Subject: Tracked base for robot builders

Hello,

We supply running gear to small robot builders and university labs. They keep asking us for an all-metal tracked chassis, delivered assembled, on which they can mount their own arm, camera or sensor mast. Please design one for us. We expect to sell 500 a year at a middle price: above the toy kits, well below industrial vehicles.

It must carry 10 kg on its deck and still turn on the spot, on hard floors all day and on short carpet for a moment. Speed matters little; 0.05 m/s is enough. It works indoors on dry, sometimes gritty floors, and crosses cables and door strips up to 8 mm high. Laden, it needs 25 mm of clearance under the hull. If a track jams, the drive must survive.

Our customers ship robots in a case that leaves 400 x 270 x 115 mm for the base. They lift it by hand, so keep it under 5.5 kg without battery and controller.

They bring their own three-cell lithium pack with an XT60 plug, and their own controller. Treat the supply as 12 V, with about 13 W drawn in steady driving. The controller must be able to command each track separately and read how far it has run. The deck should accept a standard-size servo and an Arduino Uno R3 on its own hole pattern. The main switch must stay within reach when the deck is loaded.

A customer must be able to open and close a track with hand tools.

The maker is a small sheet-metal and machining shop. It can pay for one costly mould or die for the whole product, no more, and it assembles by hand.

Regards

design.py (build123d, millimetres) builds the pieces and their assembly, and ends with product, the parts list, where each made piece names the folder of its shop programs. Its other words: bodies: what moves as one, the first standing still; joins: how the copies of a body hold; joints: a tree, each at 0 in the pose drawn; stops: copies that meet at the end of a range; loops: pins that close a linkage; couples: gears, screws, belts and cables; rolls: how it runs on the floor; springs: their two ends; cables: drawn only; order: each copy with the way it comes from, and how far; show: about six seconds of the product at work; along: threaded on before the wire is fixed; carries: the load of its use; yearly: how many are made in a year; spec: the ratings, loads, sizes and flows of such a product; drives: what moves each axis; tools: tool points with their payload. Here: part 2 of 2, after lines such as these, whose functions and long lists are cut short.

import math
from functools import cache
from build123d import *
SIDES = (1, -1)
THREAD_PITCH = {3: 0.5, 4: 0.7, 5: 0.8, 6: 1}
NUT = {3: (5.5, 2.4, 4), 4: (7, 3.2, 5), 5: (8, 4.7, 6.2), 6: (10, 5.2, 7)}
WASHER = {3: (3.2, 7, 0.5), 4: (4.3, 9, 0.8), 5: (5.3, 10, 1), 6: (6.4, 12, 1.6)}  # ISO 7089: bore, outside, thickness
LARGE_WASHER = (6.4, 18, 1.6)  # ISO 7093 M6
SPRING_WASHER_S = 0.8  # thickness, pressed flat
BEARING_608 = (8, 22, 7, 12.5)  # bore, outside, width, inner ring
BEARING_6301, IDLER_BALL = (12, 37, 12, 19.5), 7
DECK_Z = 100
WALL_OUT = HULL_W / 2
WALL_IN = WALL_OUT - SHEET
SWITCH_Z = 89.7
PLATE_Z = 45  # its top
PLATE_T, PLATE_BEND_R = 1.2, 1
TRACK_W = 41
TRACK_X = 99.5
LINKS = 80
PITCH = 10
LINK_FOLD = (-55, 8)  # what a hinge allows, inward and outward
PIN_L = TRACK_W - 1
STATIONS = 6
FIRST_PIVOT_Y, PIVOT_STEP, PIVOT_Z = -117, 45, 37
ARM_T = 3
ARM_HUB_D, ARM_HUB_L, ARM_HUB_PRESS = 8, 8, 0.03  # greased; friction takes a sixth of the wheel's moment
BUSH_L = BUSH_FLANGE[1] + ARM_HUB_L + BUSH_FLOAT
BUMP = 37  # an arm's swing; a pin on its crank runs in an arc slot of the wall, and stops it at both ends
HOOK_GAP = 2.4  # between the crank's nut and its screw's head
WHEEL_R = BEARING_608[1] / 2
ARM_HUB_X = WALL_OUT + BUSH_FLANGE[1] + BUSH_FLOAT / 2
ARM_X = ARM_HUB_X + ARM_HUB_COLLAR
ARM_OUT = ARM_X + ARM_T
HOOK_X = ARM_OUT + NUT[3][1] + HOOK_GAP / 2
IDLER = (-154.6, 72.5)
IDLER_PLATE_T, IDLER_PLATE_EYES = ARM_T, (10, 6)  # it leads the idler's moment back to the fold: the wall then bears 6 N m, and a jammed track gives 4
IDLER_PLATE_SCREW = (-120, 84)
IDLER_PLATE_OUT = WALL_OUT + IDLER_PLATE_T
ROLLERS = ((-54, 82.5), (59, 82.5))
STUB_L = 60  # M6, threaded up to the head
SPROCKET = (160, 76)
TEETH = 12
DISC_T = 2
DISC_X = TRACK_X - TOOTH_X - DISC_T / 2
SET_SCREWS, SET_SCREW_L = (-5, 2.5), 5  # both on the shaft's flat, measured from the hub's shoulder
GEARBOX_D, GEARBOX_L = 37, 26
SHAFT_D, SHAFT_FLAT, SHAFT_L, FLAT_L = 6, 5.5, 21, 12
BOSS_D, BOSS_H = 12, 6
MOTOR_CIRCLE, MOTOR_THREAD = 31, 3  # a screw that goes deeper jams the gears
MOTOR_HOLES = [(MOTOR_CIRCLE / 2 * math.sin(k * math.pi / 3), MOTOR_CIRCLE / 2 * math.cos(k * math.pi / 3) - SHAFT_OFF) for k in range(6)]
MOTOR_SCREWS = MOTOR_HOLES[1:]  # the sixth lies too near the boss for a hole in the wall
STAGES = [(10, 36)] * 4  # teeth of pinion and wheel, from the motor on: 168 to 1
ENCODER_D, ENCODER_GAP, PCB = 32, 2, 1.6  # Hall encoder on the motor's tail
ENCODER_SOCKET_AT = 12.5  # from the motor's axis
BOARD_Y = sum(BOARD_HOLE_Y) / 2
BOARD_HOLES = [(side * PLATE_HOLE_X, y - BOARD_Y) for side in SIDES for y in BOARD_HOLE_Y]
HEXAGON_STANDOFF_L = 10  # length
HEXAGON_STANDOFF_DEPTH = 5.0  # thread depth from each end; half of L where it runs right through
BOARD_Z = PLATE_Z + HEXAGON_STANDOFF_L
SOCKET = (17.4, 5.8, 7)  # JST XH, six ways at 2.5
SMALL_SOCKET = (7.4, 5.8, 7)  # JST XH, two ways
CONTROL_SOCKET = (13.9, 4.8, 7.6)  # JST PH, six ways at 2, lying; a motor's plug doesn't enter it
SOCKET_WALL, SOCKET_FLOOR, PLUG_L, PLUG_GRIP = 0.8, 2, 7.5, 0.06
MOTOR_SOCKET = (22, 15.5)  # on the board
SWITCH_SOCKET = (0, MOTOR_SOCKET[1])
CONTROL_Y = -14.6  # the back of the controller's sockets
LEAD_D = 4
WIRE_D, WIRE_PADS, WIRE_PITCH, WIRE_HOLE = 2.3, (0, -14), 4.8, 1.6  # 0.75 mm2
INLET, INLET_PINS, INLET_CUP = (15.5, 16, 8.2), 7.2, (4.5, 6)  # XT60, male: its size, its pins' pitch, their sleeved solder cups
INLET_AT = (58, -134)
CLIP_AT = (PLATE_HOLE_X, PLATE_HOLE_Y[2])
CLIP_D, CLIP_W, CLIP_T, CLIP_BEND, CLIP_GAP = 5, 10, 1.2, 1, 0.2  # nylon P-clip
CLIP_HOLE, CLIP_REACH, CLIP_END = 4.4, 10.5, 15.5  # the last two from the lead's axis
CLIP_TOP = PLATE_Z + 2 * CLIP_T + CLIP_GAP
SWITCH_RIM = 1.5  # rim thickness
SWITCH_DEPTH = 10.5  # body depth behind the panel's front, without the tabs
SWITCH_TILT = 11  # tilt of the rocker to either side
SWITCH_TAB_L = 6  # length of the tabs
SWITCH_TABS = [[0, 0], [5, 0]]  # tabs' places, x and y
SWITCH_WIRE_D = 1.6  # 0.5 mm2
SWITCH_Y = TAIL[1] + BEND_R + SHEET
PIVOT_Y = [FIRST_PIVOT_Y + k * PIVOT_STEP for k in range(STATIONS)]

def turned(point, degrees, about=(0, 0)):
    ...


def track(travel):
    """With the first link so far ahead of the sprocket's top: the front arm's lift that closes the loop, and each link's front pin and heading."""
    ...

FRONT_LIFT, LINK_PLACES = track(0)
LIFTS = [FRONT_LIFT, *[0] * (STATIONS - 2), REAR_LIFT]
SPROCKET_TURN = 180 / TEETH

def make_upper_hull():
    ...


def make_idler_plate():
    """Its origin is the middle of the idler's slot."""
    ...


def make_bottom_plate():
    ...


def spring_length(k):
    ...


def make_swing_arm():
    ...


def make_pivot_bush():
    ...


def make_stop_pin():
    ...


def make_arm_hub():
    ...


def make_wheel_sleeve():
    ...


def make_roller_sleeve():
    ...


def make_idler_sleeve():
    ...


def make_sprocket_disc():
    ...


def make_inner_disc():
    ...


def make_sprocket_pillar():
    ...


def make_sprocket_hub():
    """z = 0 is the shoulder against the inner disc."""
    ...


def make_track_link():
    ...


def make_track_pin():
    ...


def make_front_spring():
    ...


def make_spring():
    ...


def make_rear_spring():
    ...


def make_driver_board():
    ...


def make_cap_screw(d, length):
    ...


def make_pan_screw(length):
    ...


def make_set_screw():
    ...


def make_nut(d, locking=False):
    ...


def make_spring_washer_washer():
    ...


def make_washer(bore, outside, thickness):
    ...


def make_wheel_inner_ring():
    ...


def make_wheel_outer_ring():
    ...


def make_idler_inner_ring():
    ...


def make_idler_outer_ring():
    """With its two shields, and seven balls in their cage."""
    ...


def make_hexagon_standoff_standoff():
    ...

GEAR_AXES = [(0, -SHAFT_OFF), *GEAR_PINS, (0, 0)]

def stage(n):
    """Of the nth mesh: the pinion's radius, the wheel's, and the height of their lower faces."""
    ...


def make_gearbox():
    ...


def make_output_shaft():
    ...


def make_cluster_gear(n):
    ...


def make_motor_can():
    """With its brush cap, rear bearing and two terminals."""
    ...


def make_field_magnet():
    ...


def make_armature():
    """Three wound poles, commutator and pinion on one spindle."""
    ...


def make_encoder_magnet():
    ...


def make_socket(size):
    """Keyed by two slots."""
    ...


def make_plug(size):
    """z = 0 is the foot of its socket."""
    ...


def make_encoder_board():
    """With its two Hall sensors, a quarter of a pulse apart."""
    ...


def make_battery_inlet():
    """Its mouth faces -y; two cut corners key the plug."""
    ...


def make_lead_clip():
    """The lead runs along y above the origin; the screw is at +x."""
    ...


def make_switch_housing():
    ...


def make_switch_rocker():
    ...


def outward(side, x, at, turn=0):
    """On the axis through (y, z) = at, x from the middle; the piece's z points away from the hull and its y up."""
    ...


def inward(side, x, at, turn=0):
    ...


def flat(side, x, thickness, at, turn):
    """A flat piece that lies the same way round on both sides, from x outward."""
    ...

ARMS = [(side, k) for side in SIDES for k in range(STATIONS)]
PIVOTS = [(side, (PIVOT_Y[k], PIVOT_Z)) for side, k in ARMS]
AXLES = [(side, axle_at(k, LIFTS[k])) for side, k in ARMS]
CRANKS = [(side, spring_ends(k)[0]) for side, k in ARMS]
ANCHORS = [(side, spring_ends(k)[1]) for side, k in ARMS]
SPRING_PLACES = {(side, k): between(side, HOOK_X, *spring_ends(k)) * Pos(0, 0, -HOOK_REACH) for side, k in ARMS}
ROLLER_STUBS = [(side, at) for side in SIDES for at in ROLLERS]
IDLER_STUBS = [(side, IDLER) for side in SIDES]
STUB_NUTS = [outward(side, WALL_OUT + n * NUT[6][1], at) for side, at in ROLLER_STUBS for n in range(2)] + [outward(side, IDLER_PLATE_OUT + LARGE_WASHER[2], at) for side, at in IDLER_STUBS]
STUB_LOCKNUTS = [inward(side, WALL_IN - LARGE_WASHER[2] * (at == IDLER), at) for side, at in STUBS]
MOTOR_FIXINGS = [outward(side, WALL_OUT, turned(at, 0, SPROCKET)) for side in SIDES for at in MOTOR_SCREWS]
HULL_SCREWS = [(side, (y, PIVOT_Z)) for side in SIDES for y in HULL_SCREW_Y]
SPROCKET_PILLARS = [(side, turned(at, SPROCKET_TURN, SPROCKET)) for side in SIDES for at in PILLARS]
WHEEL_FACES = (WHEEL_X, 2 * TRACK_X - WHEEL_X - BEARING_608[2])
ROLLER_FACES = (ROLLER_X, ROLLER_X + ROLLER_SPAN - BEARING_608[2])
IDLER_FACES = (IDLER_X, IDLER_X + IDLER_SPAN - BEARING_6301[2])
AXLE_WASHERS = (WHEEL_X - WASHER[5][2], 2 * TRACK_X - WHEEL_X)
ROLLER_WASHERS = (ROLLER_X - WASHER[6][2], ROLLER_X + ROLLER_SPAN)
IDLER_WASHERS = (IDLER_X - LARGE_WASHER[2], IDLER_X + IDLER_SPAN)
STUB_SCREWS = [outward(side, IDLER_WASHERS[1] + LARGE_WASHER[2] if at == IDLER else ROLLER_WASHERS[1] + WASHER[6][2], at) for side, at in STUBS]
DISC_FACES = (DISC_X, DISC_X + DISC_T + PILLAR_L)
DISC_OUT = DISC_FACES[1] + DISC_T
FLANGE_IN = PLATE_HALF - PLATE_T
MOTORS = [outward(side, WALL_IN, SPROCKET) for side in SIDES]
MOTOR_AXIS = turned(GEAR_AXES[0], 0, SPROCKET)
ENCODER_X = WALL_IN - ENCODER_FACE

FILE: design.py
ENCODERS = [Plane((side * ENCODER_X, *MOTOR_AXIS), (0, 1, 0), (-side, 0, 0)).location for side in SIDES]
ENCODER_SOCKETS = [Plane((side * (ENCODER_X - SOCKET[1] / 2), MOTOR_AXIS[0] - ENCODER_SOCKET_AT + SOCKET[2] / 2, MOTOR_AXIS[1]), (0, 0, -side), (0, -1, 0)).location for side in SIDES]
ON_BOARD = Location((0, BOARD_Y, BOARD_Z + PCB))
BOARD_SOCKETS = [ON_BOARD * Location((side * MOTOR_SOCKET[0], MOTOR_SOCKET[1], 0)) for side in SIDES]
CONTROL_SOCKETS = [ON_BOARD * Plane((side * MOTOR_SOCKET[0], CONTROL_Y, CONTROL_SOCKET[1] / 2), (-1, 0, 0), (0, -1, 0)).location for side in SIDES]
SWITCH_PLUG = ON_BOARD * Location(SWITCH_SOCKET)
SWITCH = Plane((0, SWITCH_Y, SWITCH_Z), (1, 0, 0), (0, 1, 0)).location
CLIP_X = CLIP_AT[0] + CLIP_REACH
STANDOFFS = [(x, BOARD_Y + y) for x, y in BOARD_HOLES]

if __name__ == "__main__":
    link, pin, arm, disc, hub, pillar = make_track_link(), make_track_pin(), make_swing_arm(), make_sprocket_disc(), make_sprocket_hub(), make_sprocket_pillar()
    bush, arm_hub, stop_pin, inner_disc, idler_plate = make_pivot_bush(), make_arm_hub(), make_stop_pin(), make_inner_disc(), make_idler_plate()
    wheel_sleeve, roller_sleeve, idler_sleeve = make_wheel_sleeve(), make_roller_sleeve(), make_idler_sleeve()
    front_spring, spring, rear_spring = make_front_spring(), make_spring(), make_rear_spring()
    screw, pan_screw, socket, plug = cache(make_cap_screw), cache(make_pan_screw), cache(make_socket), cache(make_plug)
    nut, locknut, washer = {d: make_nut(d) for d in NUT}, {d: make_nut(d, True) for d in NUT}, {d: make_washer(*WASHER[d]) for d in WASHER}
    large_washer, spring_washer, set_screw = make_washer(*LARGE_WASHER), make_spring_washer_washer(), make_set_screw()
    small_inner, small_outer = make_wheel_inner_ring(), make_wheel_outer_ring()
    large_inner, large_outer = make_idler_inner_ring(), make_idler_outer_ring()
    gearbox, can, field_magnet, armature, shaft = make_gearbox(), make_motor_can(), make_field_magnet(), make_armature(), make_output_shaft()
    gears, encoder_magnet, encoder_board = [make_cluster_gear(n) for n in range(3)], make_encoder_magnet(), make_encoder_board()
    standoff = make_hexagon_standoff_standoff()
    assembly = Compound(children=[
        Location() * make_upper_hull(),  # Upper hull-1
        Location() * make_bottom_plate(),  # Bottom plate-1
        *[outward(s, WALL_OUT, at) * screw(3, 8) for s, at in HULL_SCREWS],  # Hull screw
        *[inward(s, FLANGE_IN, at) * locknut[3] for s, at in HULL_SCREWS],  # Hull locknut
        *[place * gearbox for place in MOTORS],  # Gearbox
        *[place * gears[0] for place in MOTORS],  # First gear
        *[place * gears[1] for place in MOTORS],  # Second gear
        *[place * gears[2] for place in MOTORS],  # Third gear
        *[place * can for place in MOTORS],  # Motor can
        *[place * Location(GEAR_AXES[0], turn) * field_magnet for place in MOTORS for turn in (0, 180)],  # Field magnet
        *[place * armature for place in MOTORS],  # Armature
        *[place * Location((0, 0, 1)) * encoder_magnet for place in ENCODERS],  # Encoder magnet
        *[place * encoder_board for place in ENCODERS],  # Encoder board
        *[place * socket(SOCKET) for place in ENCODER_SOCKETS],  # Encoder socket
        *[outward(s, WALL_IN, SPROCKET, SPROCKET_TURN) * shaft for s in SIDES],  # Output shaft
        *[place * spring_washer for place in MOTOR_FIXINGS],  # Motor washer
        *[place * Location((0, 0, SPRING_WASHER_S)) * pan_screw(5) for place in MOTOR_FIXINGS],  # Motor screw
        *[Location((*at, PLATE_Z)) * standoff for at in STANDOFFS],  # Standoff
        *[place * pan_screw(6) for at in STANDOFFS for place in (Location((*at, PLATE_Z - PLATE_T), (180, 0, 0)), Location((*at, BOARD_Z + PCB)))],  # Board screw
        Location((0, BOARD_Y, BOARD_Z)) * make_driver_board(),  # Driver board-1
        Location((*INLET_AT, PLATE_Z)) * make_battery_inlet(),  # Battery inlet-1
        Location((CLIP_X, CLIP_AT[1], PLATE_Z), 180) * make_lead_clip(),  # Lead clip-1
        Location((*CLIP_AT, PLATE_Z - PLATE_T), (180, 0, 0)) * pan_screw(10),  # Clip screw-1
        Location((*CLIP_AT, CLIP_TOP)) * washer[3],  # Clip washer-1
        Location((*CLIP_AT, CLIP_TOP + WASHER[3][2])) * locknut[3],  # Clip locknut-1
        SWITCH * make_switch_housing(),  # Main switch-1
        SWITCH * make_switch_rocker(),  # Switch rocker-1
        SWITCH_PLUG * socket(SMALL_SOCKET),  # Switch socket-1
        SWITCH_PLUG * plug(SMALL_SOCKET),  # Switch plug-1
        *[place * socket(CONTROL_SOCKET) for place in CONTROL_SOCKETS],  # Control socket
        *[place * socket(SOCKET) for place in BOARD_SOCKETS],  # Motor socket
        *[place * plug(SOCKET) for place in ENCODER_SOCKETS + BOARD_SOCKETS],  # Lead plug
        *[outward(s, DISC_X + DISC_T, SPROCKET, SPROCKET_TURN) * hub for s in SIDES],  # Sprocket hub
        *[outward(s, DISC_X + DISC_T + at, SPROCKET, SPROCKET_TURN) * Location((0, SHAFT_FLAT - SHAFT_D / 2 + SET_SCREW_L, 0), (-90, 0, 0)) * set_screw for s in SIDES for at in SET_SCREWS],  # Set screw
        *[flat(s, DISC_FACES[0], DISC_T, SPROCKET, SPROCKET_TURN) * inner_disc for s in SIDES],  # Inner disc
        *[flat(s, DISC_FACES[1], DISC_T, SPROCKET, SPROCKET_TURN) * disc for s in SIDES],  # Sprocket disc
        *[outward(s, DISC_X + DISC_T, at) * pillar for s, at in SPROCKET_PILLARS],  # Sprocket pillar
        *[place * screw(3, 6) for s, at in SPROCKET_PILLARS for place in (inward(s, DISC_X, at), outward(s, DISC_OUT, at))],  # Pillar screw
        *[outward(s, DISC_OUT, SPROCKET) * washer[6] for s in SIDES],  # Sprocket washer
        *[outward(s, DISC_OUT + WASHER[6][2], SPROCKET) * screw(6, 10) for s in SIDES],  # Sprocket screw
        *[flat(s, WALL_OUT, IDLER_PLATE_T, IDLER, 0) * idler_plate for s in SIDES],  # Idler plate
        *[outward(s, IDLER_PLATE_OUT, IDLER_PLATE_SCREW) * screw(4, 12) for s in SIDES],  # Plate screw
        *[inward(s, WALL_IN, IDLER_PLATE_SCREW) * locknut[4] for s in SIDES],  # Plate locknut
        *[place * screw(6, STUB_L) for place in STUB_SCREWS],  # Stub screw
        *[place * nut[6] for place in STUB_NUTS],  # Stub nut
        *[place * large_washer for s in SIDES for place in (inward(s, WALL_IN, IDLER), outward(s, IDLER_PLATE_OUT, IDLER))],  # Slot washer
        *[place * locknut[6] for place in STUB_LOCKNUTS],  # Stub locknut
        *[outward(s, x, at) * washer[6] for s, at in ROLLER_STUBS for x in ROLLER_WASHERS],  # Roller washer
        *[outward(s, TRACK_X, at) * roller_sleeve for s, at in ROLLER_STUBS],  # Roller sleeve
        *[outward(s, x, at) * small_inner for s, at in ROLLER_STUBS for x in ROLLER_FACES],  # Roller inner ring
        *[outward(s, x, at) * small_outer for s, at in ROLLER_STUBS for x in ROLLER_FACES],  # Roller outer ring
        *[outward(s, x, at) * large_washer for s, at in IDLER_STUBS for x in IDLER_WASHERS],  # Idler washer
        *[outward(s, TRACK_X, at) * idler_sleeve for s, at in IDLER_STUBS],  # Idler sleeve
        *[outward(s, x, at) * large_inner for s, at in IDLER_STUBS for x in IDLER_FACES],  # Idler inner ring
        *[outward(s, x, at) * large_outer for s, at in IDLER_STUBS for x in IDLER_FACES],  # Idler outer ring
        *[outward(s, WALL_OUT + BUSH_L + WASHER[4][2], at) * screw(4, 30) for s, at in PIVOTS],  # Pivot screw
        *[outward(s, WALL_OUT + BUSH_L, at) * washer[4] for s, at in PIVOTS],  # Pivot washer
        *[outward(s, WALL_OUT, at) * bush for s, at in PIVOTS],  # Pivot bush
        *[outward(s, ARM_HUB_X, at) * arm_hub for s, at in PIVOTS],  # Arm hub
        *[inward(s, FLANGE_IN, at) * locknut[4] for s, at in PIVOTS],  # Pivot locknut
        *[flat(s, ARM_X, ARM_T, (PIVOT_Y[k], PIVOT_Z), LIFTS[k]) * arm for s, k in ARMS],  # Swing arm
        *[outward(s, AXLE_WASHERS[1] + WASHER[5][2], at) * screw(5, 40) for s, at in AXLES],  # Axle screw
        *[outward(s, x, at) * washer[5] for s, at in AXLES for x in AXLE_WASHERS],  # Axle washer
        *[outward(s, ARM_OUT + n * NUT[5][1], at) * nut[5] for s, at in AXLES for n in range(2)],  # Axle nut
        *[inward(s, ARM_X, at) * locknut[5] for s, at in AXLES],  # Axle locknut
        *[outward(s, TRACK_X, at) * wheel_sleeve for s, at in AXLES],  # Wheel sleeve
        *[outward(s, x, at) * small_inner for s, at in AXLES for x in WHEEL_FACES],  # Wheel inner ring
        *[outward(s, x, at) * small_outer for s, at in AXLES for x in WHEEL_FACES],  # Wheel outer ring
        *[outward(s, HOOK_X + HOOK_GAP / 2, at) * screw(3, 12) for s, at in CRANKS],  # Crank screw
        *[outward(s, ARM_OUT, at) * nut[3] for s, at in CRANKS],  # Crank nut
        *[inward(s, ARM_X, at) * stop_pin for s, at in CRANKS],  # Stop pin
        *[outward(s, HOOK_X + HOOK_GAP / 2, at) * screw(3, 20) for s, at in ANCHORS],  # Anchor screw
        *[outward(s, WALL_OUT, at) * nut[3] for s, at in ANCHORS],  # Anchor nut
        *[inward(s, WALL_IN, at) * locknut[3] for s, at in ANCHORS],  # Anchor locknut
        *[SPRING_PLACES[s, 0] * front_spring for s in SIDES],  # Front spring
        *[SPRING_PLACES[s, k] * spring for s in SIDES for k in range(1, STATIONS - 1)],  # Spring
        *[SPRING_PLACES[s, STATIONS - 1] * rear_spring for s in SIDES],  # Rear spring
        *[Location((s * TRACK_X, *at), (heading, 0, 0)) * link for s in SIDES for at, heading in LINK_PLACES],  # Track link
        *[outward(s, TRACK_X + TRACK_W / 2, at) * pin for s in SIDES for at, heading in LINK_PLACES],  # Track pin
    ])


# ---------------------------------------------------------------- the product

SIDE_NAME = {1: "left", -1: "right"}  # as it drives, idlers first
ACROSS = [1, 0, 0]
MOTOR = "gear motor 37 mm with spur gearbox and Hall encoder, 12 V, 35 rpm, 0.7 N m"
ROCKER_SWITCH = "rectangular rocker switch 15 x 10.5, cut-out 13.5 x 8.5, 1-pole, 3 A"
MOTOR_PARTS = {"Gearbox": 1, "Motor can": 1, "Field magnet": 2, "Encoder board": 1, "Encoder socket": 1}
GEAR_NAMES = ["Armature", "First gear", "Second gear", "Third gear", "Output shaft"]
DEGREES_PER_MM = 360 / (TEETH * PITCH)
MOTOR_SLANT = 26  # as it goes in
TRACK_RUN = SPROCKET[0] - ROLLERS[0][0] - PITCH


def of(piece, n, each=1):
    """The copies of a piece that belong to the nth side, arm or stub, counted from 0."""
    return [f"{piece}-{n * each + i + 1}" for i in range(each)]


def one(piece, n):
    return f"{piece}-{n + 1}"


def springs_of(n):
    return [one("Front spring", n), *of("Spring", n, STATIONS - 2), one("Rear spring", n)]


def made(folder, material, finish, **more):
    return {"folder": folder, "material": material, "finish": finish, **more}


def bought(name, finish="stainless steel", **more):
    return {"bought": name, "finish": finish, **more}


def tapped(d, start, end):
    return {"male": False, "d": d, "pitch": THREAD_PITCH[d], "from": start, "to": end}


def hinge(name, on, side, x, at, **more):
    return {"name": name, "type": "hinge", "on": on, "moves": name, "at": [side * x, *at], "axis": ACROSS, **more}


def arm_name(side, k):
    return f"{SIDE_NAME[side]} arm {k + 1}"


def link_name(side, n):
    return f"{SIDE_NAME[side]} link {n + 1}" if n else f"{SIDE_NAME[side]} track"


def fold_at(places, n):
    """The angle between link n and the one before it; inward is negative."""
    return (places[n][1] - places[n - 1][1] + 180) % 360 - 180


# Each bearing that runs on the track: body, carrier, piece, number, side, inner face, axis, radius
WHEELS = [(f"{SIDE_NAME[s]} {kind} {name}{' ' if name else ''}{face}", carrier, kind.capitalize(), 2 * n + i, s, x, at, r)
          for kind, faces, r, stations in (("wheel", WHEEL_FACES, WHEEL_R, [(s, at, k + 1, arm_name(s, k)) for (s, at), (_, k) in zip(AXLES, ARMS)]),
                                           ("roller", ROLLER_FACES, WHEEL_R, [(s, at, ROLLERS.index(at) + 1, "hull") for s, at in ROLLER_STUBS]),
                                           ("idler", IDLER_FACES, BEARING_6301[1] / 2, [(s, at, "", "hull") for s, at in IDLER_STUBS]))
          for n, (s, at, name, carrier) in enumerate(stations) for i, (face, x) in enumerate(zip(("inner", "outer"), faces))]

bodies, joints, joins, stops, loops, couples, drives, springs, cables = {"hull": ["Upper hull-1"]}, [], [], [], [], [], [], [], []

for n, side in enumerate(SIDES):
    name = SIDE_NAME[side]
    sprocket = f"{name} sprocket"
    bodies[sprocket] = [copy for piece, each in (("Output shaft", 1), ("Sprocket hub", 1), ("Set screw", 2), ("Inner disc", 1), ("Sprocket disc", 1), ("Sprocket pillar", 3),
                                                 ("Pillar screw", 6), ("Sprocket washer", 1), ("Sprocket screw", 1)) for copy in of(piece, n, each)]
    joints.append(hinge(sprocket, "hull", side, WALL_IN, SPROCKET))
    # Turning on the spot with the payload takes 0.55 N m on a hard floor, and 0.9 for a short time on carpet
    drives.append({"joint": sprocket, "by": [one("Motor can", n), one("Armature", n)], "rated": 0.7, "peak": 1.6, "speed": 210, "brake": False})
    train = [f"{name} {gear.lower()}" for gear in GEAR_NAMES[:-1]] + [sprocket]
    for i in reversed(range(len(STAGES))):
        bodies[train[i]] = of(GEAR_NAMES[i], n) + (of("Encoder magnet", n) if i == 0 else [])
        joints.append(hinge(train[i], "hull", side, WALL_IN + stage(i)[2], turned((side * GEAR_AXES[i][0], GEAR_AXES[i][1]), 0, SPROCKET)))
        couples.append({"follows": train[i], "drive": train[i + 1], "ratio": -STAGES[i][1] / STAGES[i][0], "between": [one(GEAR_NAMES[i], n), one(GEAR_NAMES[i + 1], n)], "unit": True})

    for i, (at, _) in enumerate(LINK_PLACES):
        bodies[link_name(side, i)] = [one("Track link", n * LINKS + i), one("Track pin", n * LINKS + i)]
        joins.append([*reversed(bodies[link_name(side, i)]), "press"])
        if i:
            joints.append(hinge(link_name(side, i), link_name(side, i - 1), side, TRACK_X, at, range=[limit - fold_at(LINK_PLACES, i) for limit in LINK_FOLD], limp=True))
    first_pin = [side * TRACK_X, *LINK_PLACES[0][0]]
    joints.append({"name": link_name(side, 0), "type": "slide", "on": "hull", "moves": link_name(side, 0), "at": first_pin, "axis": [0, -1, 0], "range": [0, TRACK_RUN]})
    loops.append({"between": [link_name(side, LINKS - 1), link_name(side, 0)], "at": first_pin, "axis": ACROSS})
    couples.append({"follows": link_name(side, 0), "drive": sprocket, "ratio": 1 / DEGREES_PER_MM, "between": [one("Track link", n * LINKS), one("Sprocket disc", n)]})

    joins += [[one("Motor socket", n), "Driver board-1", "solder"], [one("Control socket", n), "Driver board-1", "solder"],
              [one("Lead plug", n), one("Encoder socket", n), "press"], [one("Lead plug", n + 2), one("Motor socket", n), "press"]]
joins += [["Switch socket-1", "Driver board-1", "solder"], ["Switch plug-1", "Switch socket-1", "press"], ["Main switch-1", "Upper hull-1", "snap"], ["Battery inlet-1", "Bottom plate-1", "rests"]]

bodies["main switch"] = ["Switch rocker-1"]
joints.append({"name": "main switch", "type": "hinge", "on": "hull", "moves": "main switch", "at": [0, SWITCH_Y + SWITCH_RIM / 2, SWITCH_Z], "axis": [0, 0, -1], "range": [0, 2 * SWITCH_TILT],
               "holds_by": ["Switch rocker-1", "Main switch-1"]})

for n, (side, k) in enumerate(ARMS):
    name, swing = arm_name(side, k), [0 - LIFTS[k], BUMP - LIFTS[k]]
    bodies[name] = [copy for piece, each in (("Swing arm", 1), ("Arm hub", 1), ("Axle screw", 1), ("Axle washer", 2), ("Axle nut", 2), ("Axle locknut", 1), ("Wheel sleeve", 1),
                                             ("Wheel inner ring", 2), ("Crank screw", 1), ("Crank nut", 1), ("Stop pin", 1)) for copy in of(piece, n, each)]
    joins.append([one("Arm hub", n), one("Swing arm", n), "press"])
    joints.append(hinge(name, "hull", side, ARM_HUB_X + ARM_HUB_L / 2, PIVOTS[n][1], range=swing))
    stops += [{"joint": name, "at": end, "between": [one("Stop pin", n), "Upper hull-1"]} for end in swing]
    hooks = [list((SPRING_PLACES[side, k] * Pos(0, 0, z)).position) for z in (0, spring_length(k))]
    springs.append({"copy": springs_of(SIDES.index(side))[k], "from": [name, hooks[0]], "to": ["hull", hooks[1]]})

for name, carrier, kind, n, side, x, at, _ in WHEELS:
    bodies[name] = [one(f"{kind} outer ring", n)]
    joints.append(hinge(name, carrier, side, x + BEARING_608[2] / 2, at))


def lead(d, finish, *points):
    """Through points of the hull, each with its direction."""
    return {"d": d, "finish": finish, "through": [["hull", list(at), list(way)] for at, way in points]}


# Supply rails. The battery, with its own protection board, and the controller are the user's. The pack lies on the floor between the front and
# middle windows, and is strapped through them; the controller hangs under the deck, just ahead of the control sockets.
#   VBAT  11.1 V (3S pack, 12.6 V at most) at the XT60 inlet -> red and black wire -> 3 A fuse -> switch socket -> main switch, which cuts both drives -> VM
#   VM    two DRV8871 H-bridges, 0.5 A each at rated torque; they brake by shorting the motor. Each is limited to 1 A, or 1.6 N m of the 2 that the
#         gears bear, and a resettable fuse of 0.5 A in its output opens when the motor stays stalled
#   +5V   AMS1117 from VM, 0.1 A: both encoders and the control sockets
# Each motor: its H-bridge -> motor socket -> six-core lead (M+, GND, A, B, +5V, M-) -> encoder socket. A and B go on to that side's control socket
# (GND, A, IN2, IN1, B, +5V); with this unplugged, the bridge is off.
AHEAD, UPWARD, DOWNWARD = (0, -1, 0), (0, 0, 1), (0, 0, -1)
PLUG_BACK = Location((0, 0, SOCKET_FLOOR + PLUG_L))
for encoder_end, board_end in zip(ENCODER_SOCKETS, BOARD_SOCKETS):
    start, end = ((place * PLUG_BACK).position for place in (encoder_end, board_end))
    cables.append(lead(LEAD_D, "black rubber", (start, AHEAD), (end + (0, 14, 14), AHEAD), (end, DOWNWARD)))
for way, terminal, finish in zip((-1, 1), SWITCH_TABS, ("black rubber", "red rubber")):
    start, end = (SWITCH * Pos(*terminal, -SWITCH_DEPTH - SWITCH_TAB_L)).position, (SWITCH_PLUG * PLUG_BACK * Pos(way * 1.25, 0, 0)).position
    cables.append(lead(SWITCH_WIRE_D, "red rubber", (start, AHEAD), (end + (0, 14, 14), AHEAD), (end, DOWNWARD)))
    pad, apart = (ON_BOARD * Location(WIRE_PADS) * Pos(0, way * WIRE_PITCH / 2, 0)).position, way * (CLIP_D - WIRE_D) / 2
    cables.append(lead(WIRE_D, finish, (pad, UPWARD), (pad + (11, 0, 11), ACROSS), (pad + (CLIP_X - 18, 0, 11), ACROSS), ((CLIP_X + apart, 5, BOARD_Z), (0, -1, -0.6)),
                       *[((CLIP_X + apart, CLIP_AT[1] + end * CLIP_W / 2, PLATE_Z + CLIP_T + CLIP_D / 2), AHEAD) for end in SIDES],
                       ((INLET_AT[0] + apart, CLIP_AT[1] - 35, PLATE_Z + WIRE_D), AHEAD),
                       ((INLET_AT[0] + way * INLET_PINS / 2, INLET_AT[1] + INLET_CUP[1], PLATE_Z + INLET[2] / 2), AHEAD)))


def put(copies, way=None, travel=0):
    return {"put": copies, "from": list(way), "travel": travel} if way else {"put": copies}


def axle_stack(kind, screw, nuts, n, side, travel):
    """A screw with two bearings on their sleeve, between washers, locked by its nuts."""
    washers = of(f"{'Axle' if kind == 'Wheel' else kind} washer", n, 2)
    bearings = [[one(f"{kind} inner ring", i), one(f"{kind} outer ring", i)] for i in (2 * n, 2 * n + 1)]
    return [put([screw]),
            *[put(copies, (-side, 0, 0), travel) for copies in (washers[1:], bearings[1], of(f"{kind} sleeve", n), bearings[0], washers[:1], *[[nut] for nut in reversed(nuts)])]]


order = [put(["Upper hull-1"])]
for n, side in enumerate(SIDES):
    out, inside = (side, 0, 0), (-side, 0, 0)
    motor_copies = [copy for piece, each in {**MOTOR_PARTS, "Encoder magnet": 1, **dict.fromkeys(GEAR_NAMES, 1)}.items() for copy in of(piece, n, each)]
    swing = {"at": [side * WALL_IN, SPROCKET[0] + GEARBOX_D / 2, 0], "axis": [0, 0, 1], "angle": -side * MOTOR_SLANT}
    order += [{"put": motor_copies, "turn": swing, "path": [[*turned((-side * (SHAFT_L - BOSS_H - 1), 0), swing["angle"]), 0], [0, 50, 0]]},
              put(of("Motor washer", n, len(MOTOR_SCREWS)), out, 10), put(of("Motor screw", n, len(MOTOR_SCREWS)), out, 10)]
    anchors = range(n * STATIONS, (n + 1) * STATIONS)
    order += [{"group": f"anchor {i + 1}", "steps": [put(of("Anchor screw", i)), put(of("Anchor nut", i), inside, 15)]} for i in anchors]
    order += [put([f"@anchor {i + 1}"], out, 15) for i in anchors] + [put(of("Anchor locknut", n, STATIONS), inside, 10)]
    for i in (2 * n, 2 * n + 1):
        order += [{"group": f"roller {i + 1}", "steps": axle_stack("Roller", one("Stub screw", i), of("Stub nut", i, 2), i, side, 65)},
                  put([f"@roller {i + 1}"], out, 25), put(of("Stub locknut", i), inside, 20)]
    stub, slot_washers = len(ROLLER_STUBS) + n, of("Slot washer", n, 2)
    order += [put(of("Idler plate", n), out, 10), put(of("Plate screw", n), out, 15), put(of("Plate locknut", n), inside, 10),
              {"group": f"idler {n + 1}", "steps": [*axle_stack("Idler", one("Stub screw", stub), of("Stub nut", len(ROLLER_STUBS) + stub), n, side, 65), put(slot_washers[1:], inside, 25)]},
              put([f"@idler {n + 1}"], out, 25), put(slot_washers[:1], inside, 20), put(of("Stub locknut", stub), inside, 20)]

board_screws = of("Board screw", 0, 8)
order += [put(["Main switch-1", "Switch rocker-1"], (0, 1, 0), 20),
          {"group": "board", "steps": [put(["Driver board-1"]), put(["Switch socket-1", *of("Motor socket", 0, 2), *of("Control socket", 0, 2)], UPWARD, 10)]},
          {"group": "floor", "steps": [put(["Bottom plate-1"]), put(of("Standoff", 0, 4), UPWARD, 10), put([*board_screws[::2], "Clip screw-1"], DOWNWARD, 12), put(["@board"], UPWARD, 10),
                                       put(board_screws[1::2], UPWARD, 10), put(["Battery inlet-1", "Lead clip-1"], UPWARD, 10), put(["Clip washer-1"], UPWARD, 10),
                                       put(["Clip locknut-1"], UPWARD, 10), put([*of("Lead plug", 1, 2), "Switch plug-1"], UPWARD, 10)]},
          put(of("Lead plug", 0, 2), AHEAD, 10), put(["@floor"], DOWNWARD, 50)]

for n, side in enumerate(SIDES):
    out, inside = (side, 0, 0), (-side, 0, 0)
    order += [put(of("Hull screw", n, 3), out, 10), put(of("Hull locknut", n, 3), inside, 10)]
    for i in range(n * STATIONS, (n + 1) * STATIONS):
        order += [{"group": f"crank {i + 1}", "steps": [put(of("Crank screw", i)), put(of("Crank nut", i), inside, 12)]},
                  {"group": f"lever {i + 1}", "steps": [put(of("Swing arm", i)), put(of("Arm hub", i), inside, 8), put([f"@crank {i + 1}"], out, 10), put(of("Stop pin", i), inside, 8)]},
                  {"group": f"arm {i + 1}", "steps": [
                      *axle_stack("Wheel", one("Axle screw", i), of("Axle nut", i, 2), i, side, 50), put([f"@lever {i + 1}"], inside, 20), put(of("Axle locknut", i), inside, 15),
                      put(of("Pivot bush", i), inside, 10), put(of("Pivot washer", i), out, 6), put(of("Pivot screw", i), out, 35)]},
                  put([f"@arm {i + 1}"], out, 25), put(of("Pivot locknut", i), inside, 20)]
    discs, pillar_screws = [one("Inner disc", n), one("Sprocket disc", n)], of("Pillar screw", n, 6)
    order += [put(springs_of(n), out, 15),
              {"group": f"sprocket {n + 1}", "steps": [put(discs[:1]), put(of("Sprocket pillar", n, 3), out, 10), put(pillar_screws[::2], inside, 10), put(of("Sprocket hub", n), out, 15),
                                                       put(discs[1:], out, 10), put(pillar_screws[1::2], out, 10), put(of("Sprocket washer", n), out, 10), put(of("Sprocket screw", n), out, 15)]},
              put([f"@sprocket {n + 1}"], out, 30), put(of("Set screw", n, 2), (0, *turned((0, 1), SPROCKET_TURN)), 15)]

# Each track is pinned together flat on the bench, laid round its wheels and closed with the first link's pin; then the idler is set.
for i in range(LINKS):
    order.append(put([one("Track link", n * LINKS + i) for n in range(2)], (0, *turned((0, 1), LINK_PLACES[i][1])), 10))
    for pin_no in ([i] if i else []) + ([0] if i == LINKS - 1 else []):
        order += [put([one("Track pin", n * LINKS + pin_no)], (side, 0, 0), PIN_L + 2) for n, side in enumerate(SIDES)]


def running(side, travel):
    """Every joint of one side when its track has run so many mm forward."""
    links, phase = divmod(travel, PITCH)
    lift, places = track(phase)
    places = places[-int(links):] + places[:-int(links)]
    return {f"{SIDE_NAME[side]} sprocket": travel * DEGREES_PER_MM, arm_name(side, 0): lift - FRONT_LIFT,
            **{link_name(side, n): round(fold_at(places, n) - fold_at(LINK_PLACES, n), 3) for n in range(1, LINKS)},
            **{wheel[0]: round(math.degrees(travel / wheel[-1]), 1) for wheel in WHEELS if wheel[4] == side}}


def driving(start, end, seconds):
    """From and to so many mm over the floor, in steps of a quarter of a link."""
    steps = round(abs(end - start) * 4 / PITCH)
    return [{"move": {"roll": travel, **running(1, travel), **running(-1, travel)}, "seconds": seconds / steps, "steady": True}
            for travel in (start + (end - start) * i / steps for i in range(1, steps + 1))]


bump = [{"move": {arm_name(side, k): (BUMP - LIFTS[k] - 4) * (k == i) for side in SIDES for k in range(STATIONS)}, "seconds": 0.25} for i in range(STATIONS + 1)]
show = [{"move": {"main switch": 2 * SWITCH_TILT}, "seconds": 0.2}, *driving(0, 200, 2.9), *bump, *driving(200, 120, 1.2)]

product = {
    "name": "Metal tracked robot chassis",
    "yearly": 500,
    "pieces": {
        "Upper hull": made("upper_hull", "structural steel S355", "black paint"),
        "Bottom plate": made("bottom_plate", "steel DC01", "black paint"),
        "Swing arm": made("swing_arm", "structural steel S355", "blackened steel"),
        "Idler plate": made("idler_plate", "structural steel S355", "blackened steel"),
        "Arm hub": made("arm_hub", "free-cutting steel 11SMnPb30", "zinc steel"),
        "Pivot bush": made("pivot_bush", "phosphor bronze", "bronze"),
        "Stop pin": made("stop_pin", "free-cutting steel 11SMnPb30", "zinc steel"),
        "Front spring": made("front_spring", "spring steel", "zinc steel"),
        "Spring": made("spring", "spring steel", "zinc steel"),
        "Rear spring": made("rear_spring", "spring steel", "zinc steel"),
        "Wheel sleeve": made("wheel_sleeve", "aluminium 6061-T6", "aluminium"),
        "Roller sleeve": made("roller_sleeve", "aluminium 6061-T6", "aluminium"),
        "Idler sleeve": made("idler_sleeve", "aluminium 6061-T6", "aluminium"),
        "Sprocket disc": made("sprocket_disc", "stainless steel 304", "stainless steel"),
        "Inner disc": made("inner_disc", "stainless steel 304", "stainless steel"),
        "Sprocket pillar": made("sprocket_pillar", "brass C360", "brass"),
        "Sprocket hub": made("sprocket_hub", "brass C360", "brass"),
        "Track link": made("track_link", "zinc", "black paint"),
        "Track pin": made("track_pin", "cold-heading steel C10C", "blackened steel"),
        "Driver board": made("driver_board", "FR4", "green plastic"),
        "Gearbox": bought(MOTOR, "chrome", material="steel", grams=44, threads=[tapped(3, [*at, 0], [*at, -MOTOR_THREAD]) for at in MOTOR_HOLES]),
        "Output shaft": bought(MOTOR, "steel", material="steel", grams=12),
        **{gear: bought(MOTOR, finish, material="steel", grams=4) for gear, finish in zip(GEAR_NAMES[1:4], ("brass", "steel", "steel"))},
        "Motor can": bought(MOTOR, "chrome", material="steel", grams=41),
        "Field magnet": bought(MOTOR, "dark grey plastic", material="ferrite", grams=13),
        "Armature": bought(MOTOR, "copper", material="steel", grams=36),
        "Encoder magnet": bought(MOTOR, "black plastic", material="ferrite", grams=2),
        "Encoder board": bought(MOTOR, "black plastic", material="FR4", grams=3),
        "Encoder socket": bought(MOTOR, "white plastic", material="PA6", grams=1),
        "Motor socket": bought("JST XH socket B6B-XH-A, six ways, 3 A", "white plastic", material="PA6", grams=1),
        "Lead plug": bought("JST XH plug XHP-6 on a six-core lead, 3 A", "white plastic", material="PA6", grams=1),
        "Control socket": bought("JST PH socket S6B-PH-K, six ways, side entry, 2 A", "white plastic", material="PA6", grams=0.5),
        "Switch socket": bought("JST XH socket B2B-XH-A, two ways, 3 A", "white plastic", material="PA6", grams=0.3),
        "Switch plug": bought("JST XH plug XHP-2 on two wires, 3 A", "white plastic", material="PA6", grams=0.3),
        "Battery inlet": bought("XT60 battery connector, male, on two silicone wires, 30 A", "yellow plastic", material="PA6", grams=4),
        "Lead clip": bought("nylon P-clip 5 mm, 10 wide, M4, black", "black plastic", material="PA6", grams=0.6, flexible=True),
        "Main switch": bought(ROCKER_SWITCH, "black plastic", material="pa66", grams=1.4),
        "Switch rocker": bought(ROCKER_SWITCH, "red plastic", material="pa66", grams=0.5),
        "Standoff": bought("hexagon standoff M3 x 10, female-female, 5.5 across flats, brass", "brass", material="brass", grams=1.76,
                           threads=[tapped(3, [0, 0, end], [0, 0, HEXAGON_STANDOFF_DEPTH]) for end in (0, HEXAGON_STANDOFF_L)]),
        **{f"{kind} {ring} ring": bought("BEARING 608", "chrome", grams=grams) for kind in ("Wheel", "Roller") for ring, grams in (("inner", 3.5), ("outer", 8.5))},
        "Idler inner ring": bought("ball bearing 6301-ZZ, 12 x 37 x 12", "chrome", material="steel", grams=16),
        "Idler outer ring": bought("ball bearing 6301-ZZ, 12 x 37 x 12", "chrome", material="steel", grams=44),
        "Stub screw": bought("socket head cap screw M6 x 60, fully threaded, A2", material="stainless steel", threads=[{**tapped(6, [0, 0, 0], [0, 0, -STUB_L]), "male": True}]),
        "Idler washer": bought("large or penny washer ISO7093 M6, 18 x 1.6, A2", material="stainless steel"),
        "Slot washer": bought("large or penny washer ISO7093 M6, 18 x 1.6, black", "blackened steel", material="steel"),
        "Motor washer": bought("spring lock washer M3, DIN 127 B, 3.1 x 6.2 x 0.8", "zinc steel", material="zinc steel", grams=0.114),
        "Board screw": bought("ISO7045 M3x6", "blackened steel"),
        "Clip screw": bought("ISO7045 M3x10", "blackened steel"),
        # Track pins, and set, pillar, sprocket, crank and board screws go in with a removable threadlocker, which is no piece here
        **{piece: bought(standard) for piece, standard in {
            "Hull screw": "ISO4762 M3x8", "Hull locknut": "ISO10511 M3", "Motor screw": "ISO7045 M3x5", "Clip washer": "ISO7089 M3", "Clip locknut": "ISO10511 M3",
            "Set screw": "ISO4026 M4x5", "Pillar screw": "ISO4762 M3x6", "Sprocket washer": "ISO7089 M6", "Sprocket screw": "ISO4762 M6x10",
            "Stub nut": "ISO4032 M6", "Stub locknut": "ISO7040 M6", "Roller washer": "ISO7089 M6", "Plate screw": "ISO4762 M4x12", "Plate locknut": "ISO10511 M4",
            "Pivot screw": "ISO4762 M4x30", "Pivot washer": "ISO7089 M4", "Pivot locknut": "ISO10511 M4",
            "Axle screw": "ISO4762 M5x40", "Axle washer": "ISO7089 M5", "Axle nut": "ISO4032 M5", "Axle locknut": "ISO7040 M5",
            "Crank screw": "ISO4762 M3x12", "Crank nut": "ISO4032 M3", "Anchor screw": "ISO4762 M3x20", "Anchor nut": "ISO4032 M3", "Anchor locknut": "ISO10511 M3"}.items()},
    },
    "bodies": bodies,
    "joins": joins,
    "joints": joints,
    "stops": stops,
    "loops": loops,
    "couples": couples,
    "drives": drives,
    "rolls": {"along": [0, -1, 0], "wheels": []},
    "springs": springs,
    "cables": cables,
    "tools": [{"on": "Upper hull-1", "at": [0, 0, DECK_Z], "payload_kg": 10}],
    "carries": [{"on": ["Upper hull-1"], "newtons": 100}],
    "order": order,
    "show": show,
    "spec": {"size": [244, 360, 100], "grams": 4650, "volts": 12, "watts": 13},
}
